**Tracked programmable toy robot**

**Who and why**
- For children of five and up who want a robot they can drive, program and pose.
- It is a small astronaut-like figure with two toy antennas, riding on two tracks. It follows a radio remote, hand gestures or a stored list of moves.

**What it does**
- Drives at 0.3 m/s or more on a level floor, steers, and spins on the spot.
- Crosses rug edges and door strips of 4 mm.
- Shows moods with two lit eyes, plays tunes, and works as an intercom.
- The child turns its head at least 40° each way and swings each arm through at least 80°. Both stay where they are put.

**Size and mass**
- At most 135 long, 125 wide and 145 mm high.
- At most 340 g.

**Power**
- 90 minutes of mixed play, at a mean draw of 1 W.
- Charges by USB-C at 5 V, to 80 % within 45 minutes.
- The energy store stays out of a child's reach.

**Rough play it must survive**
- 50 N pressed down on the head.
- 20 N on a hand, in any direction, also with the arm at the end of its swing.
- 0.35 N m twisting the head against its end stop.
- 70 N pulling a wheel outward.
- 11 N across an antenna, near its tip.
- A track held fast while the robot tries to drive.

**Surroundings and standards**
- Indoor floors, 0 to 40 °C, dust and hair, no water.
- EN 71-1 and IEC 62115.
- Works with our 2.4 GHz remote, which is a separate article.

**Making it**
- 100,000 a year.
- Our factory moulds and assembles toys. Assembly is by hand with simple bench tools, and a mould may have two slides at most.

The designer's answer:

## What the floor and the child ask for

Spinning on the spot needs two drives that can run in opposite directions. I plan for 305 g, or 3.0 N, on tracks 84 mm apart with 80 mm between the axles.

- **Slip:** 1.5 N a track × friction 0.8 × 19 mm = 23 mN m at the wheel.
- **Spin:** the band has no rollers between its wheels, so the load lies under these. The scrubbing moment is up to 0.8 × 3.0 N × 80 / 2 = 96 N mm. Over 84 mm that is 1.14 N a track, or 22 mN m at the wheel. With 14 mN m allowed for drag it comes to 36 mN m.
- **Energy:** 1 W × 1.5 h = 1.5 Wh.

The child's loads size the shafts, stops and joints far more than driving does.

## Choices that shape the robot

| Choice | Taken | Alternative | Why it loses |
|---|---|---|---|
| Motor position | Lengthwise, side by side | Crosswise, tail to tail | Each takes 2 + 25 + 9.5 mm, so 73 for two. A hull widened to the 125 mm limit has only 70 inside |
| Reduction | Three stages, 48:1 | Two stages, 12:1 | 2.5 mN m × 12 × 0.8 = 24 mN m at stall, less than the spin needs |
| Wheel | Drum and spoked face, cemented | One piece with slides round the drum | Its clip would still need a separate cap, so no piece is saved |
| Track tension | Elastic track on fixed axles | Sprung front axle | Adds a slider and a spring a side |

The motors and gears fill the middle and rear of the hull and the cell stands in the nose. The figure sits on the deck. Only the tracks are powered; head and arms are held by friction.

## From motor to floor

Each 130-size motor gives 2.5 mN m at stall and 11,000 rpm free. A 10-tooth pinion drives a 30-tooth crown gear, which turns the drive through the right angle. Two 10:40 spur stages follow.

- **Stall:** 2.5 × 48 × 0.7 = 84 mN m, against 23 for slip. A robot against a wall spins its tracks and does not stall.
- **Running:** 11,000 / 48 = 229 rpm free, and about 190 rpm under 14 mN m. A wheel turn moves 12 lugs of 10 mm, so the speed is 0.38 m/s.
- **Spinning:** up to 36 mN m, over the rated 30 but under the 84 at stall.
- **Gear teeth:** about 8 N at stall on the last pair, module 0.5 and 4 mm wide. With a form factor of 0.27 that is 15 MPa, which acetal carries, as it yields near 65.

A held track does stall the motor. Its bridge limits the current to 0.83 A, and the controller stops a motor that has drawn over 0.6 A for half a second.

All gear and wheel shafts lie in the hull's seam. Gears and shafts can thus be lowered into half-seats and shut in.

## Wheels that a child pulls at

The hull's bearings reach into the wheels, to 7 mm from the track's middle. With 50 N on the head a wheel carries about 13 N: 13 × 7 / 2.81 mm³ = 32 MPa in the 3 mm hexagon. All of it on one wheel gives 130 MPa. A 70 N pull at the wheel's rim gives the most, 70 × 20 / 2.81 = 500 MPa, so the shafts are hardened steel. Class 8.8 yields at about 640 MPa; the class has yet to be specified.

A straight pull of 70 N goes through an E-clip into a groove with a 2 mm core: 70 / 3.14 mm² = 22 MPa. The spoked face covers the clip. Its cemented spigot has 13.3 mm radius and 3 mm depth, about 250 mm², so it sees 0.3 MPa.

The track is moulded 0.8 mm inside the drums and sits with 1.8 % stretch. It has 28 lugs an edge, which drop into the scallops of two toothed rims, half a pitch apart.

## A head and arms that stay put

The torso and head split into front and back halves. The torso traps the hollow neck and both shoulder pegs. Three rubber pads, squeezed 0.5 mm, give the friction.

A key on the neck meets the ends of a gap in the collar at 45° each way. At 10 mm radius, 0.35 N m puts 35 N on it. The arms swing from 25° one way to 65° the other. At a stop, 20 N × 35 mm / 6.7 mm = 104 N bears on 5.5 mm², or 19 MPa. This is the hardest-worked of the stops.

## Cell, boards and wires

A 450 mAh, 3.7 V lithium polymer cell, 9 mm thick, holds 0.45 × 3.7 = 1.67 Wh. One of 8 mm with the same face holds 400 mAh, or 1.48 Wh. At 1 W that is 89 minutes, a minute short and with no reserve for ageing. At 0.5 A, 80 % takes 0.36 / 0.5 h = 43 minutes. A cell limited to 1C would take 48, so I ask for 1.5C. It may give 6C, or 2.7 A, against a peak of 1.9 A. Two millimetres of foam on its face leave room for swelling.

The main board lies over the motors, and the port board sits between the gear trains at the tail. The chest board carries two infrared emitters, a receiver and the button's switch. The eye board has 28 lamps an eye.

Motor and cell leads stay in the hull. Nine cores rise through a 24 × 17 mm opening in the deck to the chest. Five more pass through the same opening and the neck's 11 mm bore to the eyes, with slack for turning.

## What each piece is made of

At 100,000 a year moulds pay for nearly every shape.

| Pieces | Material | Process and what it asks |
|---|---|---|
| Hull, pods, torso, collar, button, arms, hands, head, face plate, crown, ears | ABS | Injection moulding; draft, even walls, halves open at a seam |
| Wheels and wheel faces | ABS | Injection moulding; cored, parted at the tooth tips |
| Gearbox halves | ABS | Injection moulding; all seats of a half in one core |
| Sensor bezel, eye mask | ABS, black | Injection moulding |
| Visor | PC | Injection moulding in a polished tool |
| Gears and pinions | Acetal | Injection moulding; the gears' gates sunk under their end faces |
| Tracks | TPE | Injection moulding as endless loops |
| Drive shafts, idler axles | 23MnB4 | Cold heading, rolled groove, hardening, plating |
| Friction pads; cell pads and liner; diffuser | NBR; foam; PET | Die cutting |
| Four boards | FR4 | Placed and reflowed |

Motors, cell, speaker, microphone, infrared emitters and receiver, switches, USB socket, gear pins, clips and 30 tapping screws are bought.

## Building it, and opening it again

1. Put the gears on pins and shafts, lower them with the motors into the gearbox base, and screw the lid on.
2. Build the face, eyes and head; then the arms and the chest.
3. Lay head, collar and arms in the torso's back, close the front, and screw the figure to the deck from below.
4. Fit port board, gearbox, idler axles, cell and main board in the lower hull. Add the pods and close the hull with four screws.
5. Fit wheels and clips, cement the faces on, and stretch the tracks over.

The price of this order is service. The hull's bearings sit inside the wheels, so the hull cannot open until the cemented faces are broken off. A worn cell cannot be changed without damage. That stays open: EU Regulation 2023/1542 wants most portable batteries changeable by the user from February 2027. If the buyer sells there, the faces need a fixing that comes undone.

## Against the brief

- **Size:** met. The fitted tread lies at about 20.8 mm radius, which makes the robot 122 long, 112 wide and 131 mm high, against 135, 125 and 145.
- **Mass:** not shown yet; 305 g is planned, against 340. The pieces, board components and leads are to be added up.
- **Speed:** 0.38 m/s by calculation; to be tested, since it rests on the drag.
- **Spin on the spot:** to be tested; up to 36 mN m needed, 30 rated. The motor's heating is to be worked out first, and the spin time limited if it runs too hot.
- **4 mm strips:** clearance met at 5.8 mm; climbing to be tested.
- **Head and arm travel:** met, 45° each way against 40°, and 90° against 80°. Holding friction is to be tested.
- **90 minutes:** met by calculation for a new, warm cell; 1.67 Wh at 1 W is 100 minutes. The reserve is used up once the cell has lost a tenth of its capacity, by age or by cold. If the maker's curve at 0 °C shows less than 1.5 Wh, a larger cell and pocket are needed.
- **Charging:** 43 minutes by calculation, which leaves little for taper; to be tested, since the current may taper early. If so, the charger's 0.5 A must rise; 1.5C allows 0.675 A.
- **Cell out of reach:** met; it has no door.
- **Head, hand, neck, wheel and antenna loads:** to be tested, the arm stops first.
- **Held track:** to be tested with the current cut-off.
- **Steering, eyes, tunes, intercom, gestures, stored moves and remote:** to be tested.
- **Dust, hair and temperature:** to be tested; the shaft seats have no seals.
- **EN 71-1 and IEC 62115:** to be tested.
- **100,000 a year, by hand:** tools met; screwdrivers, a hand press, a soldering iron and cement are enough. The assembly time is to be tested.
- **Two slides a mould:** met; the inner arm and the torso's back need both.

Two more weak spots remain. The track has no tensioner, so it slackens as the TPE relaxes; if the lugs can then jump, it needs one. The crown gear's mesh depends on its small end play of 0.08 mm at each end, so the tolerances of gear, case and motor must be added up.

design.py (build123d, millimetres) builds the pieces and their assembly, and ends with product, the parts list, where each made piece names the folder of its shop programs. Its other words: bodies: what moves as one, the first standing still; joins: how the copies of a body hold; joints: a tree, each at 0 in the pose drawn; flexible: thin and springy; stops: copies that meet at the end of a range; couples: gears, screws, belts and cables; followers: pushed along until they touch; rolls: how it runs on the floor; cables: drawn only; order: each copy with the way it comes from, and how far; show: about six seconds of the product at work; along: threaded on before the wire is fixed; in_place: wound, tied or threaded where it sits; yearly: how many are made in a year; spec: the ratings, loads, sizes and flows of such a product; drives: what moves each axis. Part 1 of 3:

FILE: design.py
"""Tracked programmable toy robot. It looks along -y; its own left is +x."""

import math
from functools import cache

from build123d import *


WALL, DRAFT, FINE_DRAFT = 1.5, 1.0, 0.6
SCREW_D, PILOT, SCREW_HOLE, BOSS, WELL, WELL_TUBE = 2, 1.6, 2.2, 4.2, 4.4, 6.6  # for tapping screws of 2 mm
BOARD_T = 1.0

# Running gear. A wheel's z points outward from the middle of its track.
WHEEL_R, WHEELBASE, TRACK_X = 20, 80, 42
AXLE_Y = WHEELBASE / 2
TRACK_W, BAND_W, BAND_T, WEB_W, WEB_T, TRACK_CROWN = 19.6, 6.4, 3, 11.6, 1.4, 0.9
BAND_R, LUG_OUT, LUG_IN = WHEEL_R - BAND_T, 5.8, 4
NEUTRAL_R = BAND_R + (BAND_W * BAND_T ** 2 + (WEB_W - BAND_W) * WEB_T ** 2) / 2 / (BAND_W * BAND_T + (WEB_W - BAND_W) * WEB_T)  # where the band bends
TRACK_GRIP = 0.8  # the band, of 60 Shore A, is moulded so much inside the drums: 1.8 % of stretch, and 1.4 % with all play taken up
LUGS = 28  # evenly spaced along the band; fitted, their pitch is 10, as is that of the wheels
WHEEL_TEETH, SCALLOP_AT, SCALLOP_R, DRUM_R, RIM_Z = 12, 22.4, 5.4, BAND_R + TRACK_GRIP, 6
TOOTH_R = WHEEL_R - 0.1  # the tips stay under the tread, so that only rubber meets the floor
TOOTH_STEP = 360 / WHEEL_TEETH
WEB_Z, DISH_R, DISH_LIP, RIM_ENDS, RIM_FLAT = (4.5, RIM_Z), 13.3, 1.6, (-10.5, 13.2), 15.6
TOOTH_ENDS, TOOTH_SEAM = (-8.2, 9.4), RIM_Z + 0.2
RIM_SPIGOT, RIM_CORE, TOOTH_CORE = 3, 4, (16.3, 2.6)  # depths of the face's spigot and coring; radius and size of the core behind a tooth
SPOKES, SPOKE_W, SPOKE_Z = 6, 3.2, 9.4
SPOKE_TOP = [(5, 13.2), (DISH_R + 0.4, 11.4)]
SPOKE_RING = (8.4, 10.4, 1.3)  # inner radius, outer radius, height
CAP_D, CAP_Z, CAP_DISH_D, CAP_DISH = 10.4, 14, 8.8, 2.4
HUB_D, HUB_FOOT, RIB_FOOT, WHEEL_RIB, HEX_GRIP = 7, -6.7, -6, 1, 6
HEX, HEX_END, SHAFT_END = 3, TRACK_X + WEB_Z[0], 50  # hexagon shafts of 3 mm across flats
TIP_D, POINT, CLIP_X = 2.5, 0.3, TRACK_X + WEB_Z[1] + 0.05
CLIP_D, CLIP_OUT, CLIP_T, CLIP_MOUTH = 2, 5, 0.4, 1.7  # E-clip GB/T 896, size 2, and its groove
GEAR_PRESS, PINION_PRESS = 0.05, 0.06  # interference on the hexagon and on the motor's shaft
SHANK_D, SHAFT_COLLAR, IDLER_HEAD, IDLER_RIB = 3.5, (4.8, 1.2), (5.4, 1.2), (21, 22.8)
AXLE_BOSS_X, AXLE_GUSSET = TRACK_X + HUB_FOOT - 0.3, 9.5  # the hull's bearings reach into the wheels

# Hull. Its origin lies on the seam, midway between the axles.
HULL = Pos(0, 0, WHEEL_R)
HULL_W, HULL_R, NOSE_Y, TAIL_Y, HULL_WALL, HULL_EDGE = 61, 15, -51.5, 56.5, 1.8, 0.8
HULL_ROOM = HULL_R - HULL_WALL
LIP_H, LIP_T, LIP_GAP = 1.0, 0.8, 0.15
NAME_L, NAME_W, NAME_H, NAME_BEVEL, NAME_TILT, NAME_PAD = 38, 9.4, 1.6, 0.9, 20, 40
RECESS = [(14, -26.8), (18.5, -33), (18.5, -46)]
RECESS_DEPTH, RECESS_SLANT, DECK_RIB, DECK_RIB_Y = 1.0, 35, (24, 2.2), -37.8
NOSE_SCREW = (0, -47)
HULL_SCREWS = [NOSE_SCREW, (25, -31.5), (-25, -31.5), (0, 34.5)]
HATCH, HATCH_Y, HATCH_RIM = (24, 17), -3.5, 1.1  # cable way under the torso
DECK_SCREWS = [(0, -16.2), (0, 15.5)]
POD_L, POD_H, POD_X, POD_BEVEL = 33, 26, 51, (3, 5.2)
POD_RIVET, POD_RIVET_PITCH, POD_RIVET_Z = 3, 10.5, 10
SLASH, SLASH_PITCH, SLASH_Z, SLASH_LEAN = (7.6, 1.4, 0.8), 4.4, 3.8, 62
POD_OVAL, POD_OVAL_Z = (16.5, 6, 1), -3.7
HOOK_H, HOOK_X, HOOK_REACH = 10, (27.3, 28.5), 2.5

# Gearbox, 3 x 4 x 4 = 48 to 1, with all shafts in the hull's seam
MODULE, SHIFT, BACKLASH, PRESSURE_ANGLE = 0.5, 0.3, 0.05, 20
PINION_TEETH, CROWN_TEETH, GEAR_TEETH = 10, 30, 40
CENTRES = MODULE * (PINION_TEETH + GEAR_TEETH) / 2
MIDDLE_Y, CROWN_Y = AXLE_Y - CENTRES, AXLE_Y - 2 * CENTRES
MOTOR_X, MOTOR_D, MOTOR_FLATS, MOTOR_L, MOTOR_SHAFT, MOTOR_TAB = 10.8, 20, 15, 25, (2, 9.5), 7.3  # motor size 130
MOTOR_NOSE, MOTOR_TAIL = (6, 1.6), (10, 2)
PINION_L, PINION_D, PINION_NOSE, SHAFT_FLAT = 5, 6.2, (3.8, 2.7), 0.75  # topped to tips 0.2 thick; the flat's distance from the motor's axis
CROWN_ROOT, CROWN_TIP, CROWN_DISC, CROWN_PLAY = MOTOR_X + 3.4, MOTOR_X + 2.15, 1.2, 0.08  # with all play taken up, the contact ratio is 1.2
CROWN_SECTIONS = [(7.2, 0.9, 0.36), (8.5, 1.65, 0.24)]  # radius, thickness at the root, thickness at the tip
MIDDLE_WHEEL, OUTPUT_WHEEL = (16.2, 19.2), (20, 24)
BAY_X, BAY_STEP, BAY_Y, BAY_R, END_PLAY = (7, 24.6), (14, 30.5), 1.6, 10.8, 0.2
GEAR_HUBS, GEAR_BORE, PIN_D, PIN_L, PIN_X = (4.6, 4), 2.12, 2, 20, 5.8
JOURNAL_D, JOURNAL_X, SLEEVE_D, SLEEVE_END = 2.5, 11.4, 6, AXLE_BOSS_X
GATE_POCKET_W, GATE_SUNK = 1.5, 0.6  # a gear's gate lies so far under its end face
CASE_WALL, CASE_PLATE, CASE_X = 1.2, 2.2, 27.2
CASE_BACK = -MOTOR_L - BAY_Y
CASE_SCREWS, CASE_MOUNTS = [(0, 7), (0, 24)], [(24.7, -22), (-24.7, -22), (0, 15.5)]
CASE_PEGS = [(24.5, -2.5), (-24.5, -2.5)]

# Cell and boards in the hull
CELL, CELL_Y, CELL_Z = (32, 9.2, 20.5), -34.8, -12.35  # lithium polymer size 902030, measured over its protection board
FOAM, LINER, PAD_CORNER = (28, 5, 1), (28, 17, 2), 0.5  # under and over the cell; on its face, where it takes up 10 % of swelling
POCKET, POCKET_Y, POCKET_WALL = (CELL[0] + 1.2, CELL[1] + LINER[2] + 0.4), CELL_Y - LINER[2] / 2, 1.1
MAIN_Z, MAIN_SCREWS = 9, [(24.7, -9), (-24.7, -9)]
MAIN_OUTLINE = [(27.7, -0.6), (27.7, -13), (19, -13), (19, -26.5), (15, -26.5), (15, -37.5)]
USB, USB_X, USB_MOUTH = (8.94, 3.26, 6.8), -5.8, 56.3  # USB Type-C receptacle
PORT_Z, PORT_SCREWS = -USB[1] / 2 - BOARD_T, [(7.9, 42), (-7.9, 42)]
PORT_OUTLINE = [(12.6, 55.1), (12.6, 45.3), (11, 43.7), (11, 38.8)]
SWITCH, SWITCH_X, SWITCH_Y, KNOB, KNOB_TRAVEL = (8.6, 4.4, 4.7), 6.8, 51.8, (1.5, 4), 2  # slide switch SK-12D07VG4
SWITCH_Z, SWITCH_LEGS = (SWITCH[2] - USB[1]) / 2, [(-2, 0.8), (0, 0.8), (2, 0.8), (-4.1, 1.3), (4.1, 1.3)]  # terminals and tabs: x, hole
LAMP_X, LAMP_HOLE = 0.9, 1.6
MAIN_PLUGS = {"cell": (11.6, -33), "left motor": (15.6, -22), "right motor": (-15.6, -22), "port": (0, -4), "chest": (-4.6, -10), "eyes": (6.6, -10)}
PORT_PLUG = (0, 42)

# Torso. Its origin lies on the deck. Rows: height, half width, to the front, to the back, fullness.
DECK_Z = WHEEL_R + HULL_R
TORSO = Pos(0, 0, DECK_Z)
BELLY = [(0, 18.5, 18.2, 18.5, 2.3), (2.5, 22, 21.5, 22, 2.3), (6.5, 25.1, 24.4, 25.4, 2.4), (12, 27.4, 26.5, 27.8, 2.4), (18, 28.3, 27.3, 28.8, 2.4),
         (25, 27.9, 26.6, 28.4, 2.4), (32, 26.7, 25.3, 27.1, 2.4), (39, 24.9, 23.7, 25.1, 2.4), (47, 22.2, 21.4, 22.3, 2.4)]
CHEST_STEP = (0.6, 1.3, 0.5)  # how far the chest stands out at the sides, in front and behind
BIB = [(10.4, 6.6), (15.5, 14.4), (21, 16.8), (34, 17.8)]
RIM_AT, RIM_SLOPE, RIM_ROUND = 39.7, 12.5, 0.9
RIM_BEVEL, RIM_BEVEL_Z = (34, 3, 52), 43  # diameter, height and angle of the cone inside the rear rim, in which the head turns
FLANK_MARKS, FLANK_MARK = [(22.4, 21), (24, 22)], (4, 0.9, 0.4)
SENSOR_Z, SENSOR_PITCH, SENSOR_D, SENSOR_BORE, SENSOR_STEP = 15.5, 10, 8.2, 6, (6.7, 0.8)
SENSORS = [(k * SENSOR_PITCH, SENSOR_Z) for k in (-1, 0, 1)]
BUTTON_Z, BUTTON_D, BUTTON_Y, BUTTON_SEAT, BUTTON_FLANGE = 25.1, 7.6, -28.4, -24.4, 9
BUTTON_PLAY, TACT_TRAVEL, BUTTON_KEY = 0.4, 0.25, (1.2, 1.8)  # the play keeps a switch at the top of its tolerance open
CHEST_Y, CHEST_SCREWS = -17.4, [(10, 22.8), (-10, 22.8)]
CHEST_OUTLINE = [(12.8, 29.2), (12.8, 20.6), (16.2, 19), (16.2, 8)]
CHEST_PLUGS = {"main": (0, 11), "speaker": (-12.4, 11), "microphone": (12.4, 11)}
TACT, TACT_STEM, LAMP_LEGS = (6, 3.5), (3.4, 5), 2.54  # tact switch 6 x 6 x 5
TORSO_SCREWS, TORSO_MEET = [(19.8, 12.5), (-19.8, 12.5), (15.4, 25), (-15.4, 25)], -8
FOOT_BLOCK = (4.2, 5.2)
SPEAKER_D, SPEAKER_T, SPEAKER_Y, SPEAKER_Z, GRILLE_HOLE, GRILLE_PITCH = 23, 3, 22.8, 17.8, 1.6, 3.2
MIC_D, MIC_T, MIC_Y, MIC_AT = 6, 2.7, 21.5, (-9.5, 36.2)
NECK_Y, NECK_D, NECK_GROOVE, NECK_BORE, NECK_RANGE, NECK_KEY = 3.5, 17.8, 14, 11, 45, 3
SHELF_W, SHELF_Z, SHELF_T = (36, 26), 31.1, 2.2  # widths in front and behind
SHELF_TOP = SHELF_Z + SHELF_T / 2 + 0.12
COLLAR_RINGS = [(25.5, 0, RIM_AT + 0.1, RIM_SLOPE, 2.4), (20.5, 0.4, 39.2, 11.8, 2.35), (15.5, 1.7, 38.5, 8.5, 2.2), (11, NECK_Y, 39, 0, 2)]  # radius, y, height, slope, fullness
PAD, PAD_SQUEEZE, PAD_RIB, PAD_FENCE = (6, 3.2, 2), 0.5, 1.5, 1.5  # the fence's height above the pad's seat

# Arms. An arm's origin lies on the shoulder axis, in its seam. Rows: forward, half width, half height.
ARM_X, SHOULDER_Z, ARM_DROOP, ARM_RANGE = 35.5, 27.4, 3, (-25, 65)
ARM = [(-7.3, 2.4, 3), (-6.2, 4.6, 6.2), (-3, 6.1, 8.5), (2, 6.5, 9.3), (10, 6.6, 9.1), (18, 6.5, 8.3), (26, 6.2, 7.2), (30, 5.7, 6.5), (33, 4.6, 5.1), (35, 2.2, 2.5)]
ARM_FULL, ARM_WALL, WRIST, GROOVE = 2.7, 1.4, 26, (0.5, 0.35)
ARM_LINES = [(3, 6.3), (WRIST + 1, 2.7)]
DISC_D, DISC_X, DISC_Y = 10.6, 7, -0.5
ARM_SCREW_Y, ARM_PIN_Y, ARM_PIN = -10.8, -21.5, (2.2, 3.6)
HAND_KEY, KEY_FLANGE, KEY_END, WRIST_SEAT = (6.1, 9.2), 1.2, ARM_PIN_Y + 2.8, 1.4  # the hand's key of H section
PEG_D, PEG_BORE, PEG_FLANGE, PEG_LUG, BEARING_X, BEARING_H = 7, 3.4, 10, 8, (21.5, 22.9), 16
SHOULDER_BOSS, SHOULDER_X, PAD_X, ARM_STOP, FORK_L = 10, 28.7, 24.6, (2.6, 2.8), 4
PEG_X, PEG_FLANGE_T = (BEARING_X[0] - 0.25 - ARM_X, SHOULDER_X + 0.15 - ARM_X), 2.1
LUG_HALF = 90 - ARM_DROOP + ARM_RANGE[0]

# Head. Its origin lies in its middle, on the seam. Rows: y, half width, half height, fullness.
HEAD_Z = 101.3
HEAD = Pos(0, NECK_Y, HEAD_Z)
NECK_SHOULDER = DECK_Z + SHELF_TOP - HEAD_Z
NECK_FOOT = NECK_SHOULDER - SHELF_T - 0.5
FACE_Y, FACE_R = -21, 24.7
SKULL_FRONT = [(FACE_Y, FACE_R, FACE_R, 2), (-16, 26, 25.7, 2.3), (-10.5, 26.5, 26.1, 2.45), (-5, 26.68, 26.3, 2.5), (0, 26.8, 26.4, 2.5)]
SKULL_BACK = [SKULL_FRONT[-1], (6, 26.1, 25.7, 2.5), (12, 24.3, 24, 2.45), (17, 21.3, 21, 2.4), (21, 17, 16.8, 2.3), (24, 11.4, 11.2, 2.1), (25.5, 6, 6, 2)]
FACE = [(0, -32.8), (11, -31.6), (17.5, -29.3), (21.5, -26.2), (FACE_R, FACE_Y)]
VISOR = [(0, 9), (4, 10.2), (8.5, 12.9), (13.3, 14), (18.3, 12.7), (21.5, 8.5), (22.7, 2), (21.4, -6.8), (16.2, -14), (8, -17.4), (0, -18.2)]
VISOR_SKIRT, VISOR_TAB = 1.1, 1.2
BROW_SCREWS, CHIN_PEG, PEG_PIN = [(4.5, 14.3), (-4.5, 14.3)], (0, -20.8), 2.4
EYE_X, EYE_Z, DOT_PITCH, DOT_D, EYE_COLUMNS, EYE_ROWS = 11, -0.5, (2.6, 3), 1.7, 6, 5
DOTS = [(eye * EYE_X + (c - (EYE_COLUMNS - 1) / 2) * DOT_PITCH[0], EYE_Z + ((EYE_ROWS - 1) / 2 - r) * DOT_PITCH[1], c, r)
        for eye in (-1, 1) for c in range(EYE_COLUMNS) for r in range(EYE_ROWS) if r < EYE_ROWS - 1 or 0 < c < EYE_COLUMNS - 1]
EYE_INSET, MASK_T, FILM, EYE_SCREWS = 1.5, 1.5, (37.4, 14.4, 0.25), [(13, 9.3), (-13, 9.3)]
EYE_PLUG, FILM_CORNER, EYE_SEAT = (0, -12), 2, FACE_Y + 1
EYE_WINDOW = [(15.3, 5.5), (15.3, -11.4), (10, -15.8)]
TOP_SCREW, CHEEK_SCREWS = (0, 16.5), [(18, -7.5), (-18, -7.5)]
CREST = [(-20, 28.5, 27.9, 2.9), (-10.5, 28.8, 28.5, 2.7), (0, 28.9, 28.7, 2.55), (6, 28.3, 28.2, 2.5), (12, 26.6, 26.6, 2.45), (18, 23.2, 23.2, 2.4)]
CREST_PLAN = [(0, -16.5), (11, -18), (12.6, -7), (15.2, 3), (20.5, 12), (19, 16), (0, 16.5)]
CREST_PANEL, PANEL_DEPTH = [(8, -5), (10, 4), (13, 21)], 0.6
EAR_Z, EAR_D, EAR_X, EAR_CAP, EAR_BEVEL, EAR_SEAM = 2.7, 27.4, 35, 19.6, 2.6, 27.5
BLADE_L, BLADE_W, BLADE_T, BLADE_LEAN = 34, (7, 5.6), 5, 44
TAB_W, TAB_T = 7, 1.6
EAR_FOOT, EAR_GAP, EAR_TONGUE, TONGUE_END = 21.8, 0.08, (1.5, 25.4), 14.5
EAR_PINS, EAR_PIN, EAR_PRESS = [(x, 10.2) for x, _ in CHEEK_SCREWS], (3, 4), 0.05
SCOOP, SCOOP_AT = (6, 2.6, 0.5), (20.2, 19)

TOP, SIDE, FRONT = Plane.XY, Plane.YZ, Plane.XZ
X, Y, Z = Vector(1, 0, 0), Vector(0, 1, 0), Vector(0, 0, 1)


def slope(degrees):
    return math.tan(math.radians(degrees))


def polar(radius, degrees):
    return radius * math.cos(math.radians(degrees)), radius * math.sin(math.radians(degrees))


def both_sides(half):
    """A closed outline from its right half."""
    return [*half, *((-u, v) for u, v in reversed(half) if u)]


def across(y):
    """The front plane at y: its u is x, its v is z."""
    return FRONT.offset(-y)


def post(at, way, d, length, draft=FINE_DRAFT):
    """A boss or a hole, d across at its start, that widens by the draft along its way."""
    plane = Plane(at, z_dir=way)
    return Solid.make_cone(d / 2, d / 2 + length * slope(draft), length, plane) if draft else Solid.make_cylinder(d / 2, length, plane)


def pilot(at, way, depth):
    """The cored hole for a tapping screw, which narrows on its way in."""
    return post(at, way, PILOT + 0.1, depth, -FINE_DRAFT)


def rib(plane, at, size, length, draft=FINE_DRAFT):
    """A rib or a notch with that size on the plane, that widens by the draft along its signed length."""
    grow = 2 * abs(length) * slope(draft)
    ends = [plane.offset(h) * Pos(*at) * Wire.make_rect(size[0] + g, size[1] + g) for h, g in ((0, 0), (length, grow))]
    return Solid.make_loft(ends, ruled=True)


def polygon(plane, points, radius=0):
    with BuildSketch(plane) as outline:
        with BuildLine():
            Polyline(*points, close=True)
        make_face()
        if radius:
            fillet(outline.vertices(), radius)
    return outline.sketch


def sector(radius, start, end):
    """The corners of a fan that covers the circle of that radius between two angles."""
    return [(0, 0), *(polar(1.5 * radius, start + (end - start) * k / 4) for k in range(5))]


def oval(plane, half, low, high, full, start=97.5):
    """A section that is an ellipse at fullness 2 and squarer above."""
    points = []
    for k in range(24):
        u, v = polar(1, start + 15 * k)
        r = (abs(u) ** full + abs(v) ** full) ** (-1 / full)
        points.append(plane.from_local_coords((half * r * u, (high if v > 0 else low) * r * v)))
    return Wire([Edge.make_spline(points, periodic=True, parameters=list(range(25)))])


def inset_rows(rows, inset, sizes, flat=(False, False)):
    """The rows of a surface that lies inset under the given one; a flat end moves in by the inset too."""
    out = []
    for k, row in enumerate(rows):
        a, b = rows[max(k - 1, 0)], rows[min(k + 1, len(rows) - 1)]
        lean = math.atan2(b[1] - a[1], b[0] - a[0])
        end = (k == 0) - (k == len(rows) - 1)
        if end and not flat[end < 0]:
            along, radial = 0, inset / math.cos(lean)
        elif end:
            along, radial = end * inset, inset * (1 - abs(math.sin(lean))) / math.cos(lean)
        else:
            along, radial = inset * math.sin(lean), inset * math.cos(lean)
        out.append((row[0] + along, *(v - radial for v in row[1:1 + sizes]), *row[1 + sizes:]))
    return out


# Running gear

def scallops(start, way, turn):
    with PolarLocations(SCALLOP_AT, WHEEL_TEETH, turn):
        add(post((0, 0, start), way, 2 * SCALLOP_R, CAP_Z - RIM_Z, DRAFT), mode=Mode.SUBTRACT)


def hexagon(z, flats):
    with BuildSketch(TOP.offset(z)) as section:
        RegularPolygon(flats / 2, 6, major_radius=False)
    return section.sketch


def make_wheel():
    """The inner rim and the drum, cored from the outer side. The wheel face carries the other rim."""
    foot, drum, bore = RIM_ENDS[0], DRUM_R - WALL, DISH_R - WALL
    outside = [(DISH_R + 0.3, foot), (RIM_FLAT, foot), (TOOTH_R - 0.1, TOOTH_ENDS[0]), (TOOTH_R, -TOOTH_SEAM), (DRUM_R + 0.07, -RIM_Z), (DRUM_R - 0.07, RIM_Z)]
    coring = [(drum + 0.05, RIM_Z), (drum - 0.1, 1.4 - RIM_Z), (RIM_FLAT, -RIM_Z), (RIM_FLAT - 0.05, foot + 2), (DISH_R + 0.2, foot + 2), (DISH_R, RIM_Z)]
    with BuildPart() as wheel:
        revolve(polygon(FRONT, [*outside, *coring, (0, WEB_Z[1]), (0, WEB_Z[0]), (bore, WEB_Z[0]), (bore + 0.2, foot + 1.4)]), Axis.Z)
        scallops(-RIM_Z, -Z, TOOTH_STEP / 2)
        # Hub, ribs, the keys for the face, and the hexagon socket, whose floor lies between the shaft's shoulder and its clip
        add(post((0, 0, HUB_FOOT), Z, HUB_D, WEB_Z[1] - HUB_FOOT))
        with PolarLocations(0, SPOKES, TOOTH_STEP / 2):
            add(rib(TOP.offset(RIB_FOOT), (7.5, 0), (9.6, WHEEL_RIB), WEB_Z[1] - 1 - RIB_FOOT))
            add(rib(TOP.offset(RIM_Z - 0.5), (DISH_R + 1.45, 0), (3.4, WHEEL_RIB), foot + 2 - RIM_Z))
        extrude(hexagon(WEB_Z[0], HEX + 0.1), amount=-HEX_GRIP, mode=Mode.SUBTRACT)
        extrude(hexagon(WEB_Z[0] - HEX_GRIP, HEX + 0.1), amount=HUB_FOOT, taper=-FINE_DRAFT, mode=Mode.SUBTRACT)
        add([post((0, 0, WEB_Z[0]), Z, TIP_D + 0.15, WALL, 0), post((0, 0, HUB_FOOT + 0.5), -Z, HEX + 0.1, 0.5, 45)], mode=Mode.SUBTRACT)
    return wheel.part


def make_wheel_face():
    """The outer rim with its spokes. Its spigot is cemented into the wheel, and its cap shuts the clip in"""
    (root, high), (tip, low) = SPOKE_TOP
    top, spigot, cored, wall = RIM_ENDS[1], RIM_Z - RIM_SPIGOT, RIM_Z + RIM_CORE, DISH_R + 1.3
    with BuildPart() as spoke:
        extrude(polygon(FRONT, [(root - 0.5, SPOKE_Z), (tip, SPOKE_Z), (tip, low), (root - 0.5, high)]), amount=SPOKE_W / 2, both=True)
        extrude(polygon(FRONT, [(root + 1.2, high - 0.8), (tip - 1.7, low - 0.2), (tip - 1.7, CAP_Z), (root + 1.2, CAP_Z)]), amount=0.6, both=True, mode=Mode.SUBTRACT)
        add(rib(TOP.offset(SPOKE_Z), (0, 0), (2 * WHEEL_R, SPOKE_W), CAP_Z - SPOKE_Z, -DRAFT), mode=Mode.INTERSECT)
    with BuildPart() as face:
        outside = [(DRUM_R, RIM_Z), (TOOTH_R, TOOTH_SEAM), (TOOTH_R - 0.1, TOOTH_ENDS[1]), (RIM_FLAT, top), (DISH_R + 0.05, top), (DISH_R, SPOKE_Z)]
        coring = [(DISH_R + 0.08, spigot + 0.3), (DISH_R + 0.4, spigot), (wall, spigot), (wall + 0.08, cored), (RIM_FLAT + 0.15, cored), (RIM_FLAT + 0.2, RIM_Z)]
        revolve(polygon(FRONT, outside + coring), Axis.Z)
        fillet(face.edges().filter_by(GeomType.CIRCLE).group_by(Axis.Z)[-1].sort_by(SortBy.RADIUS)[0], DISH_LIP)
        scallops(RIM_Z - 1, Z, TOOTH_STEP / 2)
        with PolarLocations(TOOTH_CORE[0], WHEEL_TEETH):
            add(post((0, 0, RIM_Z), Z, TOOTH_CORE[1], RIM_CORE, -DRAFT), mode=Mode.SUBTRACT)
        with PolarLocations(DISH_R + 0.7, SPOKES):
            add(rib(TOP.offset(RIM_Z), (0, 0), (2, WHEEL_RIB + 0.15), -RIM_SPIGOT, 3), mode=Mode.SUBTRACT)
        with BuildSketch(FRONT):
            with BuildLine():
                Polyline((0, CAP_Z - CAP_DISH), (0, WEB_Z[1]), (CAP_D / 2 - 0.1, WEB_Z[1]), (CAP_D / 2, SPOKE_Z), (CAP_D / 2 - 0.1, CAP_Z), (CAP_DISH_D / 2, CAP_Z))
                TangentArc((0, CAP_Z - CAP_DISH), (CAP_DISH_D / 2, CAP_Z), tangent=(1, 0))
            make_face()
        revolve(axis=Axis.Z)
        with PolarLocations(0, SPOKES):
            add(spoke.part)
        with BuildSketch(TOP.offset(SPOKE_Z)):
            Circle(SPOKE_RING[1])
            Circle(SPOKE_RING[0], mode=Mode.SUBTRACT)
        extrude(amount=SPOKE_RING[2])
        add(post((0, 0, WEB_Z[1]), Z, CAP_D - 2.4, CAP_Z - CAP_DISH - 1.3 - WEB_Z[1], -DRAFT), mode=Mode.SUBTRACT)
    return face.part


def lug_places(stagger):
    """Round one edge of the track from the middle of a bend, with y pointing outward; stagger is 0 or half a pitch."""
    quarter = math.pi * NEUTRAL_R / 2
    pitch = (2 * WHEELBASE + 4 * quarter) / LUGS
    places = []
    for k in range(LUGS // 2):
        way = (k + stagger) * pitch
        run = min(max(way - quarter, 0), WHEELBASE)
        places.append(Pos(run - AXLE_Y, 0) * Rot(0, 0, 90 - math.degrees((way - run) / NEUTRAL_R)))
    return [Rot(0, 0, turn) * place for turn in (0, 180) for place in places]


def make_track():
    """Moulded in the shape in which it lies, and not as a ring"""
    with BuildPart() as lug:
        extrude(polygon(TOP, both_sides([(LUG_IN / 2, BAND_R + 0.2), (LUG_OUT / 2, WHEEL_R - 1.2), (LUG_OUT / 2, WHEEL_R + 0.5)])), amount=TRACK_W / 2, both=True)
    with BuildPart() as track:
        for stagger, keep in ((0, Keep.TOP), (0.5, Keep.BOTTOM)):
            with Locations(lug_places(stagger)):
                add(lug.part.split(TOP, keep))
        with BuildPart(mode=Mode.INTERSECT) as crown:
            with BuildSketch():
                SlotCenterToCenter(WHEELBASE, 2 * WHEEL_R)
            extrude(amount=TRACK_W / 2, both=True)
            for end in (0, -1):
                face = crown.faces().sort_by(Axis.Z)[end]
                chamfer(face.edges(), TRACK_CROWN, (TRACK_W - BAND_W) / 2 - 0.4, reference=face)
        for thickness, width in ((BAND_T, BAND_W), (WEB_T, WEB_W)):
            with BuildSketch():
                SlotCenterToCenter(WHEELBASE, 2 * (BAND_R + thickness))
                SlotCenterToCenter(WHEELBASE, 2 * BAND_R, mode=Mode.SUBTRACT)
            extrude(amount=width / 2, both=True)
    return track.part


def wheel_seat(start):
    """A shaft's hexagon, and its pointed end with the groove for the clip."""
    with BuildPart() as end:
        add(post((0, 0, HEX_END), Z, TIP_D, SHAFT_END - HEX_END, 0))
        chamfer(end.faces().sort_by(Axis.Z)[-1].edges(), POINT)
        with BuildSketch(TOP.offset(CLIP_X)):
            Circle(TIP_D)
            Circle(CLIP_D / 2, mode=Mode.SUBTRACT)
        extrude(amount=CLIP_T + 0.05, mode=Mode.SUBTRACT)
        extrude(hexagon(start, HEX), amount=HEX_END - start)
    return end.part


def make_drive_shaft():
    """Its shoulder bears on the gearbox and its collar on the output gear, so that it can be neither pushed in nor pulled out."""
    shoulder, collar = BAY_STEP[0] + END_PLAY, OUTPUT_WHEEL[0]
    with BuildPart() as shaft:
        add(post((0, 0, JOURNAL_X), Z, JOURNAL_D, shoulder - JOURNAL_X, 0))
        chamfer(shaft.faces().sort_by(Axis.Z)[0].edges(), POINT)
        add([post((0, 0, shoulder), Z, SHANK_D, collar - shoulder, 0), post((0, 0, collar), Z, *SHAFT_COLLAR, 0), wheel_seat(collar + SHAFT_COLLAR[1])])
    return shaft.part


def make_idler_axle():
    under_head = IDLER_RIB[0] - END_PLAY
    with BuildPart() as axle:
        add(post((0, 0, under_head), -Z, *IDLER_HEAD, 0))
        fillet(axle.faces().sort_by(Axis.Z)[0].edges(), 0.4)
        add(post((0, 0, under_head), Z, SHANK_D, TRACK_X + HUB_FOOT - under_head, 0))
        add(wheel_seat(TRACK_X + HUB_FOOT))
    return axle.part


# Gears. Their z is the distance from the robot's middle plane.

def involute(z, teeth):
    """A wheel with a tooth on its x axis, or a pinion with a gap there."""
    shift, turn = (SHIFT, 180 / teeth) if teeth == PINION_TEETH else (-SHIFT, 0)
    angle = math.radians(PRESSURE_ANGLE)
    base, root, tip = MODULE * teeth / 2 * math.cos(angle), MODULE * (teeth / 2 - 1.25 + shift), MODULE * (teeth / 2 + 1 + shift)
    roll = lambda a: math.tan(a) - a
    half = lambda r: math.degrees((math.pi / 2 + 2 * shift * math.tan(angle) - BACKLASH / MODULE) / teeth + roll(angle) - roll(math.acos(min(base / r, 1))))
    radii = [max(base, root), (max(base, root) + tip) / 2, tip]
    edges = []
    for k in range(teeth):
        at = turn + 360 * k / teeth
        rise, fall = ([polar(r, at + side * half(r)) for r in radii[::-side]] for side in (-1, 1))
        feet = [polar(root, at - half(root)), polar(root, at + half(root)), polar(root, at + 360 / teeth - half(root))]
        edges += [Edge.make_three_point_arc(*rise), Edge.make_line(rise[-1], fall[0]), Edge.make_three_point_arc(*fall), Edge.make_line(feet[1], feet[2])]
        if root < base:
            edges += [Edge.make_line(feet[0], rise[0]), Edge.make_line(fall[-1], feet[1])]
    return Pos(0, 0, z) * Face(Wire(edges))


def teeth_between(start, end, teeth):
    extrude(involute(start, teeth), amount=end - start, dir=Z)


def gear_hub(start, end, land, play=END_PLAY):
    """Spacers reach from start and end to the walls of the bay; the bore runs on its pin from land to end, and has draft beyond."""
    for z, way, d, length in ((start, -Z, GEAR_HUBS[0], start - BAY_X[0] - play), (end, Z, GEAR_HUBS[1], BAY_X[1] - play - end)):
        if length > 0:
            add(post((0, 0, z), way, d, length, -DRAFT))
    add([post((0, 0, land), Z, GEAR_BORE, end - land, 0), post((0, 0, land), -Z, GEAR_BORE, PIN_L), post((0, 0, end), Z, GEAR_BORE, PIN_L)], mode=Mode.SUBTRACT)


def gate_pocket(end):
    """A notch through the wall at a gear's outer end, which keeps the gate's vestige off the face beside it."""
    add(rib(TOP.offset(end - GATE_SUNK), (0, SLEEVE_D / 2), (GATE_POCKET_W, SLEEVE_D), GATE_SUNK), mode=Mode.SUBTRACT)


def make_pinion():
    """The flat carries the torque. Should the press let go, the nose meets the crown gear's hub with the teeth still in mesh."""
    bore = MOTOR_SHAFT[0] - PINION_PRESS
    with BuildPart() as pinion:
        teeth_between(0, PINION_L, PINION_TEETH)
        add(post((0, 0, 0), Z, PINION_D, PINION_L, 0), mode=Mode.INTERSECT)
        add(post((0, 0, PINION_L), Z, *PINION_NOSE, -DRAFT))
        with BuildSketch():
            Circle(bore / 2)
            split(bisect_by=SIDE.offset(SHAFT_FLAT), keep=Keep.BOTTOM)
        extrude(amount=PINION_L + PINION_NOSE[1], mode=Mode.SUBTRACT)
        add(post((0, 0, 0.3), -Z, bore, 0.3, 30), mode=Mode.SUBTRACT)
    return pinion.part


def make_crown_gear():
    sections = [polygon(SIDE.offset(r), both_sides([(tip / 2, CROWN_TIP), (root / 2, CROWN_ROOT), (root / 2, CROWN_ROOT + 0.2)])).wire() for r, root, tip in CROWN_SECTIONS]
    with BuildPart() as gear:
        add(post((0, 0, CROWN_ROOT), Z, 2 * CROWN_SECTIONS[1][0] + 0.2, CROWN_DISC, 0))
        with PolarLocations(0, CROWN_TEETH):
            add(Solid.make_loft(sections, ruled=True))
        teeth_between(CROWN_ROOT + CROWN_DISC, MIDDLE_WHEEL[1] + 0.5, PINION_TEETH)
        gear_hub(CROWN_ROOT, MIDDLE_WHEEL[1] + 0.5, BAY_X[0] + 1, CROWN_PLAY)
        gate_pocket(BAY_X[1] - CROWN_PLAY)
    return gear.part


def wheel_web(start, end, hub):
    """Cores a gear wheel out from both faces, between its hub and its rim."""
    for z, way in ((start, 1), (end, -1)):
        with BuildSketch(TOP.offset(z)) as ring:
            Circle(MODULE * GEAR_TEETH / 2 - 2.2)
            Circle(hub / 2, mode=Mode.SUBTRACT)
        extrude(ring.sketch, amount=way * (end - start - WALL) / 2, mode=Mode.SUBTRACT)


def make_middle_gear():
    with BuildPart() as gear:
        teeth_between(*MIDDLE_WHEEL, GEAR_TEETH)
        wheel_web(*MIDDLE_WHEEL, GEAR_HUBS[0])
        teeth_between(sum(MIDDLE_WHEEL) / 2, BAY_X[1] - END_PLAY, PINION_TEETH)
        gear_hub(MIDDLE_WHEEL[0], BAY_X[1] - END_PLAY, MIDDLE_WHEEL[0])
        gate_pocket(BAY_X[1] - END_PLAY)
    return gear.part


def make_output_gear():
    start, end = OUTPUT_WHEEL
    with BuildPart() as gear:
        teeth_between(start, end, GEAR_TEETH)
        wheel_web(start, end, SLEEVE_D + 1.4)
        add([post((0, 0, end), Z, SLEEVE_D + 1.4, BAY_X[1] - END_PLAY - end, 0), post((0, 0, end), Z, SLEEVE_D, CASE_X - end, 0)])
        add(post((0, 0, CASE_X), Z, SLEEVE_D, SLEEVE_END - CASE_X, -FINE_DRAFT))  # it runs in the hull's boss too, close to the wheel
        extrude(hexagon(start, HEX - GEAR_PRESS), amount=CASE_X - start, mode=Mode.SUBTRACT)
        extrude(hexagon(CASE_X, HEX - GEAR_PRESS), amount=SLEEVE_END - CASE_X, taper=-FINE_DRAFT, mode=Mode.SUBTRACT)
        seat = start + SHAFT_COLLAR[1]
        add([post((0, 0, seat), -Z, SHAFT_COLLAR[0] + 0.3, SHAFT_COLLAR[1], DRAFT), post((0, 0, seat + 0.4), -Z, HEX - 0.2, 0.4, 45)], mode=Mode.SUBTRACT)
        gate_pocket(SLEEVE_END)
    return gear.part


# Gearbox case

@cache
def gear_tubs(grow):
    """The rooms of both motors and gear trains above the seam, grown by a wall."""
    with BuildPart() as tubs:
        with BuildPart(mode=Mode.PRIVATE) as train:
            with BuildSketch(SIDE) as profile:
                with BuildLine():
                    high = BAY_R + grow
                    Polyline((AXLE_Y, high), (BAY_Y + 4 - grow / 2, high), (BAY_Y - grow, 6 + grow / 2), (BAY_Y - grow - 0.1, 0), (AXLE_Y + high + 0.1, 0))
                    RadiusArc((AXLE_Y + high + 0.1, 0), (AXLE_Y, high), -high - 0.3)
                make_face()
            extrude(amount=CASE_X)
            inner, outer, (step_x, step_y) = BAY_X[0] - grow, BAY_X[1] + grow, BAY_STEP
            plan = [(inner, -2), (outer, -2), (outer, TAIL_Y), (step_x - grow, TAIL_Y), (step_x - grow, step_y + grow), (inner, step_y + grow)]
            extrude(polygon(TOP, plan), amount=HULL_R, dir=Z, taper=FINE_DRAFT, mode=Mode.INTERSECT)
        with BuildPart(mode=Mode.PRIVATE) as cradle:
            add(post((MOTOR_X, 4, 0), -Y, MOTOR_D + 0.3 + 2 * grow, MOTOR_L + 8, 0))
            ends = BAY_Y if grow else END_PLAY
            add(rib(TOP, (MOTOR_X, -MOTOR_L / 2), (2 * MOTOR_D, MOTOR_L + 2 * ends), MOTOR_FLATS / 2 + 0.15 + grow, -FINE_DRAFT), mode=Mode.INTERSECT)
        add([train.part, cradle.part])
        mirror(about=SIDE)
    return tubs.part


def shaft_seats():
    """Bores across the seam for the gear pins, the drive shafts and the motors' bosses."""
    seats = []
    for side in (1, -1):
        seats += [post((side * (PIN_X - 0.25), y, 0), side * X, PIN_D + 0.02, PIN_L + 0.5, 0) for y in (CROWN_Y, MIDDLE_Y)]
        seats += [post((side * (JOURNAL_X - 1), AXLE_Y, 0), side * X, JOURNAL_D + 0.2, 5, 0), post((side * (BAY_X[1] - 1), AXLE_Y, 0), side * X, SLEEVE_D + 0.2, 5, 0)]
        seats += [post((side * MOTOR_X, -1, 0), Y, MOTOR_NOSE[0] + 0.05, 4, 0), post((side * MOTOR_X, 1 - MOTOR_L, 0), -Y, MOTOR_TAIL[0] + 0.05, 4, 0)]
        seats.append(rib(TOP.offset(1.4), (side * MOTOR_X, -MOTOR_L - 1), (2 * MOTOR_TAB + 2, 3), -2))
    return seats


@cache
def case_half():
    with BuildPart() as half:
        plan = [(CASE_X, CASE_BACK), (CASE_X, AXLE_Y + 5), (JOURNAL_X + 1.4, AXLE_Y + 5), (JOURNAL_X, AXLE_Y + 3), (JOURNAL_X, BAY_STEP[1])]
        extrude(polygon(TOP, both_sides(plan)), amount=CASE_PLATE, dir=Z)
        add(gear_tubs(CASE_WALL))
        for side in (1, -1):
            add([post((side * CASE_X, AXLE_Y, 0), -side * X, SLEEVE_D + 3, 2, 0), post((side * JOURNAL_X, AXLE_Y, 0), side * X, JOURNAL_D + 2.9, 2, 0)])
        split(bisect_by=TOP)
        add([gear_tubs(0), *shaft_seats()], mode=Mode.SUBTRACT)
        add([post((x, y, 0), Z, SCREW_HOLE, CASE_PLATE, 0) for x, y in CASE_MOUNTS], mode=Mode.SUBTRACT)
    return half.part


def make_gearbox_lid():
    with BuildPart() as lid:
        add(case_half())
        add([post((x, y, MAIN_Z), -Z, BOSS, MAIN_Z - 1) for x, y in MAIN_SCREWS])
        add([pilot((x, y, MAIN_Z), -Z, MAIN_Z - 2) for x, y in MAIN_SCREWS], mode=Mode.SUBTRACT)
        add([post((x, y, 0), Z, SCREW_HOLE, CASE_PLATE, 0) for x, y in CASE_SCREWS + CASE_PEGS], mode=Mode.SUBTRACT)
        add([rib(TOP.offset(MAIN_Z), (side * MOTOR_X, 1 - MOTOR_L), (8, 1.2), -0.6) for side in (1, -1)])
    return lid.part


def make_gearbox_base():
    with BuildPart() as base:
        add(case_half().mirror(TOP))
        add([post((x, y, -7), Z, BOSS, 6) for x, y in CASE_SCREWS])
        add([pilot((x, y, 0), -Z, 7) for x, y in CASE_SCREWS], mode=Mode.SUBTRACT)
        add([post((x, y, CASE_PLATE - 0.3), -Z, SCREW_HOLE - 0.3, CASE_PLATE, 3) for x, y in CASE_PEGS])
    return base.part


# Hull

@cache
def hull_form(inset, side):
    """The hull above or below its seam, inset by a wall."""
    half, radius = HULL_W / 2 - inset, HULL_R - inset
    with BuildPart() as form:
        with BuildSketch(SIDE):
            with Locations(((NOSE_Y + TAIL_Y) / 2, 0)):
                SlotOverall(TAIL_Y - NOSE_Y - 2 * inset, 2 * radius)
        extrude(amount=HULL_W, both=True)
        extrude(polygon(FRONT, both_sides([(half, 0), (half - 2 * radius * slope(DRAFT), side * 2 * radius)])), amount=2 * TAIL_Y, both=True, mode=Mode.INTERSECT)
        if inset < HULL_WALL:
            fillet([e for e in form.edges() if abs(e.center().X) > half - 1 and abs(e.center().Z) > 1], HULL_EDGE)
    return form.part


def seam_ring(inset, inner=HULL_WALL):
    with BuildSketch() as ring:
        with Locations((0, (NOSE_Y + TAIL_Y) / 2)):
            Rectangle(HULL_W - 2 * inset, TAIL_Y - NOSE_Y - 2 * inset)
            Rectangle(HULL_W - 2 * inner, TAIL_Y - NOSE_Y - 2 * inner, mode=Mode.SUBTRACT)
    return ring.sketch


def hull_ribs(side):
    """The idlers' inner seats, the spines that tie these to the wall, and the pads that bear on the gearbox"""
    ribs = []
    for s in (1, -1):
        start, end = (IDLER_RIB[0] + 1 if side > 0 else POCKET[0] / 2 + 0.6), HULL_W / 2 - 1
        ribs.append(rib(TOP, (s * sum(IDLER_RIB) / 2, -AXLE_Y), (IDLER_RIB[1] - IDLER_RIB[0], 7), side * HULL_R))
        ribs.append(rib(TOP, (s * (start + end) / 2, -AXLE_Y), (end - start, 1.2), side * HULL_R))
        ribs.append(rib(TOP.offset(side * (BAY_R + CASE_WALL)), (s * 19, AXLE_Y - 3), (10, 1.2), side * 3))
    return ribs


def axle_bosses(side):
    """Half of each bearing that reaches into a wheel, with its gusset"""
    root = HULL_W / 2 - 1
    with BuildPart() as bosses:
        for y, d in ((-AXLE_Y, SHANK_D + 2 * HULL_WALL), (AXLE_Y, SLEEVE_D + 2 * HULL_WALL)):
            with BuildPart():
                add([post((root, y, 0), X, d, AXLE_BOSS_X - root, 0), rib(TOP, (root, y), (HULL_R, HULL_WALL), side * HULL_R, -DRAFT)])
                outline = [(root, 0), (AXLE_BOSS_X, 0), (AXLE_BOSS_X - 0.1, side * (d / 2 + 0.5)), (root, side * (AXLE_GUSSET + 1))]
                extrude(polygon(across(y), outline), amount=d, both=True, mode=Mode.INTERSECT)
        mirror(about=SIDE)
    return bosses.solids()


def screw_ties(side, width):
    """Ribs from the side screws to the wall"""
    return [rib(TOP, (math.copysign(HULL_W / 2 - 2.6, x), y), (2.8, width), side * HULL_R) for x, y in HULL_SCREWS if x]


def seam_openings(side):
    """Axle seats, slots for the pods' hooks, and the windows of socket, switch and lamp"""
    cuts = []
    for s in (1, -1):
        head = IDLER_HEAD[1] + 2 * END_PLAY
        cuts += [post((s * (IDLER_RIB[0] - 0.5), -AXLE_Y, 0), s * X, SHANK_D + 0.2, AXLE_BOSS_X + 1 - IDLER_RIB[0], 0),
                 post((s * IDLER_RIB[0], -AXLE_Y, 0), -s * X, IDLER_HEAD[0] + 0.6, head, 0), post((s * CASE_X, AXLE_Y, 0), s * X, SLEEVE_D + 0.25, AXLE_BOSS_X + 0.5 - CASE_X, -FINE_DRAFT)]
        cuts += [rib(TOP.offset(side * (HOOK_H / 2 + 0.1)), (s * HULL_W / 2, end * (POD_L - WALL) / 2), (5, WALL + 0.3), -side * 7) for end in (1, -1)]
    with BuildPart() as windows:
        with BuildSketch(across(TAIL_Y + 1)):
            with Locations((USB_X, 0)):
                SlotOverall(USB[0] + 0.7, USB[1] + 0.7)
            with Locations((SWITCH_X, SWITCH_Z)):
                Rectangle(KNOB[0] + KNOB_TRAVEL + 1, KNOB[0] + 1)
            with Locations((LAMP_X, 0)):
                Circle(LAMP_HOLE / 2)
        extrude(amount=4)
    return cuts + windows.solids()


def hatch(z, grow):
    with BuildSketch(TOP.offset(z)) as opening:
        with Locations((0, HATCH_Y)):
            RectangleRounded(HATCH[0] + 2 * grow, HATCH[1] + 2 * grow, 4 + grow)
    return opening.sketch


def name_plane():
    y, z = polar(HULL_R, 180 - NAME_TILT)
    return Plane((0, NOSE_Y + HULL_R + y, z), x_dir=X, z_dir=(0, y, z))


def make_upper_hull():
    floor = HULL_R - RECESS_DEPTH
    with BuildPart() as hull:
        add(hull_ribs(1) + [post((x, y, 0), Z, BOSS, HULL_R) for x, y in HULL_SCREWS])
        add(screw_ties(1, 1.2))
        add(rib(TOP.offset(MAIN_Z + BOARD_T + 0.05), (0, MAIN_OUTLINE[-1][1] + 0.7), (16, 1.1), 4))  # backs the main board above the cell
        extrude(polygon(TOP.offset(floor - WALL), both_sides([(x + 1.2, y + 1.2) for x, y in RECESS])), amount=3, dir=Z)
        add(hull_form(HULL_WALL / 2, 1), mode=Mode.INTERSECT)
        add([hull_form(0, 1) - hull_form(HULL_WALL, 1), *axle_bosses(1)])
        with BuildPart(mode=Mode.PRIVATE) as name:
            with BuildSketch(name_plane().offset(-0.8)):
                SlotOverall(NAME_L + 0.6, NAME_W + 0.6)
            extrude(amount=NAME_H + 0.8, taper=8)
            chamfer(name.faces().sort_by(Axis(name_plane().origin, name_plane().z_dir))[-1].edges(), NAME_BEVEL)
            add(rib(TOP, (0, NOSE_Y + 0.6), (NAME_PAD, 1.4), NAME_W / 2, -DRAFT))
        add(name.part)
        extrude(polygon(TOP.offset(floor), both_sides(RECESS)[::-1], 3), amount=2, taper=-RECESS_SLANT, mode=Mode.SUBTRACT)
        with BuildPart(mode=Mode.PRIVATE) as deck_rib:
            with BuildSketch(TOP.offset(floor)):
                with Locations((0, DECK_RIB_Y)):
                    SlotOverall(*DECK_RIB)
            extrude(amount=RECESS_DEPTH)
            fillet(deck_rib.faces().sort_by(Axis.Z)[-1].edges(), 0.8)
        add(deck_rib.part)
        extrude(hatch(HULL_R, HATCH_RIM), amount=WALL)
        extrude(hatch(HULL_ROOM - 1, 0), amount=6, mode=Mode.SUBTRACT)
        add([post((x, y, HULL_ROOM), Z, SCREW_HOLE, HULL_WALL, 0) for x, y in DECK_SCREWS], mode=Mode.SUBTRACT)
        add([pilot((x, y, 0), Z, 8 if (x, y) == NOSE_SCREW else 11) for x, y in HULL_SCREWS], mode=Mode.SUBTRACT)
        extrude(seam_ring(HULL_WALL - LIP_T - LIP_GAP, HULL_WALL + LIP_GAP), amount=LIP_H + 0.2, mode=Mode.SUBTRACT)
        add(seam_openings(1), mode=Mode.SUBTRACT)
    return hull.part


def hull_wells():
    return [post((x, y, -WALL), -Z, WELL, HULL_R) for x, y in HULL_SCREWS]

def port_ledge():
    """The port board's edge lies in a pocket of the tail"""
    half, edge = PORT_OUTLINE[0]
    return [rib(TOP.offset(z), (0, edge - 1 + more), (2 * half + 0.5, 2.4), 4) for z, more in ((PORT_Z, 0), (0, 1))]


def make_lower_hull():
    with BuildPart() as hull:
        add(hull_ribs(-1) + [post((x, y, 0), -Z, WELL_TUBE, HULL_R) for x, y in HULL_SCREWS])
        # Posts for the gearbox and the port board
        posts = [(x, y, -CASE_PLATE) for x, y in CASE_MOUNTS] + [(x, y, PORT_Z) for x, y in PORT_SCREWS]
        add([post(at, -Z, BOSS, HULL_R) for at in posts])
        add(rib(TOP.offset(PORT_Z), (0, 51.5), (1.2, 7), -HULL_R))
        add(screw_ties(-1, 5))
        add(rib(TOP, (0, NOSE_SCREW[1] + WELL_TUBE / 2 + 0.4), (3, 2.2), -HULL_R))  # ties the cell's pocket to the nose's screw tube
        add(hull_form(HULL_WALL / 2, -1), mode=Mode.INTERSECT)
        add([hull_form(0, -1) - hull_form(HULL_WALL, -1), *axle_bosses(-1)])
        extrude(seam_ring(HULL_WALL - LIP_T), amount=LIP_H)
        with BuildPart():  # the cell's pocket: smooth walls up to the main board, with a notch for the lead
            depth = MAIN_Z + HULL_ROOM + 0.3
            add(rib(TOP.offset(MAIN_Z), (0, POCKET_Y), (POCKET[0] + 2 * POCKET_WALL, POCKET[1] + 2 * POCKET_WALL), -depth))
            add([rib(TOP.offset(MAIN_Z), (0, POCKET_Y), POCKET, -depth, -FINE_DRAFT), rib(TOP.offset(2), (POCKET[0] / 2 + 1, CELL_Y + 1), (4, 4.4), MAIN_Z)], mode=Mode.SUBTRACT)
        add([pilot(at, -Z, 9) for at in posts], mode=Mode.SUBTRACT)
        add(hull_wells() + [post((x, y, 0), -Z, SCREW_HOLE, 2, 0) for x, y in HULL_SCREWS], mode=Mode.SUBTRACT)
        add(seam_openings(-1) + port_ledge(), mode=Mode.SUBTRACT)
    return hull.part


def pod_form(inset):
    root, face = HULL_W / 2, POD_X - inset
    with BuildPart() as form:
        add(rib(SIDE.offset(root), (0, 0), (POD_L - 2 * inset, POD_H - 2 * inset), face - root, -DRAFT))
        chamfer(form.faces().sort_by(Axis.X)[-1].edges().filter_by(Axis.Y), POD_BEVEL[1] - inset / 2, POD_BEVEL[0] - inset / 3, reference=form.faces().sort_by(Axis.X)[-1])
        if not inset:
            chamfer([e for e in form.edges() if abs(e.center().Y) > POD_L / 2 - 1 and e.center().X > face - POD_BEVEL[0] + 0.5], 0.6)
    return form.part


@cache
def make_left_pod():
    with BuildPart() as pod:
        add(pod_form(0))
        for y in (-POD_RIVET_PITCH, 0, POD_RIVET_PITCH):
            for z in (POD_RIVET_Z, -POD_RIVET_Z):
                with Locations((POD_X - 1.8, y, z)):
                    Sphere(POD_RIVET / 2, rotation=(0, 90, 0))
                add(post((POD_X - 1.8, y, z), -X, POD_RIVET, 1.6, 0))
        add(pod_form(WALL), mode=Mode.SUBTRACT)
        with BuildSketch(SIDE.offset(POD_X)):
            with Locations((0, SLASH_Z)), GridLocations(SLASH_PITCH, 0, 4, 1):
                SlotOverall(*SLASH[:2], rotation=SLASH_LEAN)
        extrude(amount=SLASH[2])
        with BuildSketch(SIDE.offset(POD_X)):
            with Locations((0, POD_OVAL_Z)):
                SlotOverall(*POD_OVAL[:2])
                with GridLocations(SLASH_PITCH - 0.6, 0, 3, 1):
                    SlotOverall(POD_OVAL[1] - 1.2, 1, rotation=SLASH_LEAN + 8, mode=Mode.SUBTRACT)
        extrude(amount=POD_OVAL[2])
        for end in (1, -1):  # hooks behind the hull's wall
            near, far = POD_L / 2 - WALL, POD_L / 2
            hook = [(HULL_W / 2, near), (HULL_W / 2, far), (HOOK_X[1], far), (HOOK_X[1], far + HOOK_REACH), (HOOK_X[0], far + HOOK_REACH), (HOOK_X[0], near)]
            extrude(polygon(TOP, [(x, end * y) for x, y in hook]), amount=HOOK_H / 2, both=True)
    return pod.part


def make_right_pod():
    with BuildPart() as pod:
        mirror(make_left_pod(), about=SIDE)
    return pod.part


# Torso

def rim_plane(y=0, z=RIM_AT, degrees=RIM_SLOPE):
    return Plane((0, y, z), x_dir=X, z_dir=(0, -slope(degrees), 1))


@cache
def torso_form(inset, step=(0, 0, 0)):
    rows = [(z, half + step[0], front + step[1], back + step[2], full) for z, half, front, back, full in BELLY]
    return Solid.make_loft([oval(TOP.offset(z), *sizes) for z, *sizes in inset_rows(rows, inset, 3, (True, False))])


@cache
def chest_form():
    with BuildPart() as chest:
        add(torso_form(0, CHEST_STEP))
        split(bisect_by=rim_plane(), keep=Keep.BOTTOM)
        fillet(chest.faces().filter_by(GeomType.PLANE).sort_by(Axis.Z)[-1].edges(), RIM_ROUND)
    return chest.part


def torso_shell(side):
    """The front (-1) or the back (1): the chest plate laps over the belly."""
    line = [(x, z - 0.6) for x, z in (BIB if side < 0 else BIB[2:])]
    with BuildPart() as shell:
        extrude(polygon(FRONT, both_sides([*line, (line[-1][0], 60)]), 2.5), amount=35, dir=(0, side, slope(1.5)))
        add(chest_form(), mode=Mode.INTERSECT)
        add(torso_form(0).split(TOP.offset(BIB[-1][1] + 3), Keep.BOTTOM))
        add(torso_form(WALL), mode=Mode.SUBTRACT)
        split(bisect_by=FRONT, keep=Keep.TOP if side < 0 else Keep.BOTTOM)
    return shell.part


def torso_ribs(side):
    """The neck's shelf, the shoulders' inner seats, the floor and its screw block"""
    reach, screw_y = -side * 32, DECK_SCREWS[side > 0][1]
    ribs = [rib(across(NECK_Y), (0, SHELF_Z), (SHELF_W[side > 0], SHELF_T), reach), rib(FRONT, (0, 1), (44, 1.2), reach)]
    ribs += [rib(FRONT, (s * sum(BEARING_X) / 2, SHOULDER_Z), (BEARING_X[1] - BEARING_X[0], BEARING_H), reach) for s in (1, -1)]
    return ribs + [rib(across(screw_y - side * 2.8), (0, FOOT_BLOCK[1] / 2), FOOT_BLOCK, reach / 2)]


def shoulder_bores():
    return [post((s * (BEARING_X[0] - 0.5), 0, SHOULDER_Z), s * X, PEG_D + 0.25, 9, 0) for s in (1, -1)]


def foot_pilot(side):
    return pilot((*DECK_SCREWS[side > 0], -0.1), Z, FOOT_BLOCK[1] + 0.4)


def torso_seats(side):
    """The shoulder bosses, and the bores for shoulders, neck, deck spigot and deck screw."""
    add([post((s * SHOULDER_X, 0, SHOULDER_Z), -s * X, SHOULDER_BOSS, 1.8, 0).split(FRONT, Keep.TOP if side < 0 else Keep.BOTTOM) for s in (1, -1)])
    add([*shoulder_bores(), foot_pilot(side), post((0, NECK_Y, SHELF_Z - 2), Z, NECK_GROOVE + 0.3, 4, 0)], mode=Mode.SUBTRACT)
    extrude(hatch(-1, HATCH_RIM + 0.15), amount=4, mode=Mode.SUBTRACT)


def chest_openings():
    return [post((x, -23, z), -Y, SENSOR_D + 0.05, 8) for x, z in SENSORS] + [post((0, BUTTON_SEAT, BUTTON_Z), -Y, BUTTON_D + 0.3, 6)]


def button_keyway():
    """The button's slanted face stays in line with the chest"""
    return rib(across(BUTTON_SEAT), (BUTTON_D / 2 + 0.5, BUTTON_Z), (3, BUTTON_KEY[0] + 0.3), BUTTON_KEY[1] + 0.2, 0)


def shoulder_forks(play=0):
    """Prongs on the back's inner seats, which hold the arms upright while the torso is open"""
    high = (BEARING_H - PEG_D - 0.3) / 2
    size = (BEARING_X[1] - BEARING_X[0] + 8 * play, high + 2 * play)
    return [rib(across(0.01), (s * sum(BEARING_X) / 2, SHOULDER_Z + up * (BEARING_H - high) / 2), size, FORK_L + play, -FINE_DRAFT) for s in (1, -1) for up in (1, -1)]


def pad_seat(plane, width):
    """Three ribs behind a friction pad, whose length lies along the plane's x; the outer two fence its ends in"""
    fences = [rib(plane.offset(-PAD_FENCE), (s * (PAD[0] / 2 + 0.25), 0), (PAD_RIB, width), 20) for s in (1, -1)]
    with BuildPart() as seat:
        add([rib(plane, (0, 0), (PAD_RIB, width), 20), *fences])
        add(rib(plane, (0, 0), (PAD[0] + 0.1, width + 1), -PAD[2]), mode=Mode.SUBTRACT)
    return seat.solids()


def make_torso_front():
    with BuildPart() as torso:
        add(torso_ribs(-1) + [rib(FRONT, (s * (BEARING_X[1] + 2.4), SHOULDER_Z), (5.4, 1.1), 20) for s in (1, -1)])  # webs brace the shoulders' seats
        add(shoulder_forks(0.15) + [rib(across(-FORK_L / 2), (s * sum(BEARING_X) / 2, SHOULDER_Z), (3, BEARING_H), -FORK_L) for s in (1, -1)], mode=Mode.SUBTRACT)
        add([post((x, TORSO_MEET + 1, z), -Y, BOSS - 0.1, 25, DRAFT) for x, z in TORSO_SCREWS] + [post((x, CHEST_Y - 1.2, z), -Y, BOSS, 12) for x, z in CHEST_SCREWS])
        add(post((0, BUTTON_SEAT, BUTTON_Z), -Y, BUTTON_FLANGE + 1.2, 5))
        add(torso_form(WALL / 2), mode=Mode.INTERSECT)
        add(torso_shell(-1))
        torso_seats(-1)
        add([pilot((x, TORSO_MEET + 1, z), -Y, 11.5) for x, z in TORSO_SCREWS] + [pilot((x, CHEST_Y - 1.2, z), -Y, 6.6) for x, z in CHEST_SCREWS], mode=Mode.SUBTRACT)
        add([*chest_openings(), button_keyway()], mode=Mode.SUBTRACT)
        with BuildPart(mode=Mode.SUBTRACT):
            with BuildSketch(across(-10)):
                for s in (1, -1):
                    with Locations([(s * x, z) for x, z in FLANK_MARKS]):
                        SlotOverall(*FLANK_MARK[:2], rotation=90 + s * 18)
            extrude(amount=20)
            add(torso_form(FLANK_MARK[2], CHEST_STEP), mode=Mode.SUBTRACT)
    return torso.part


def torso_wells():
    return [post((x, TORSO_MEET + 1 + WALL, z), Y, WELL, 40) for x, z in TORSO_SCREWS]
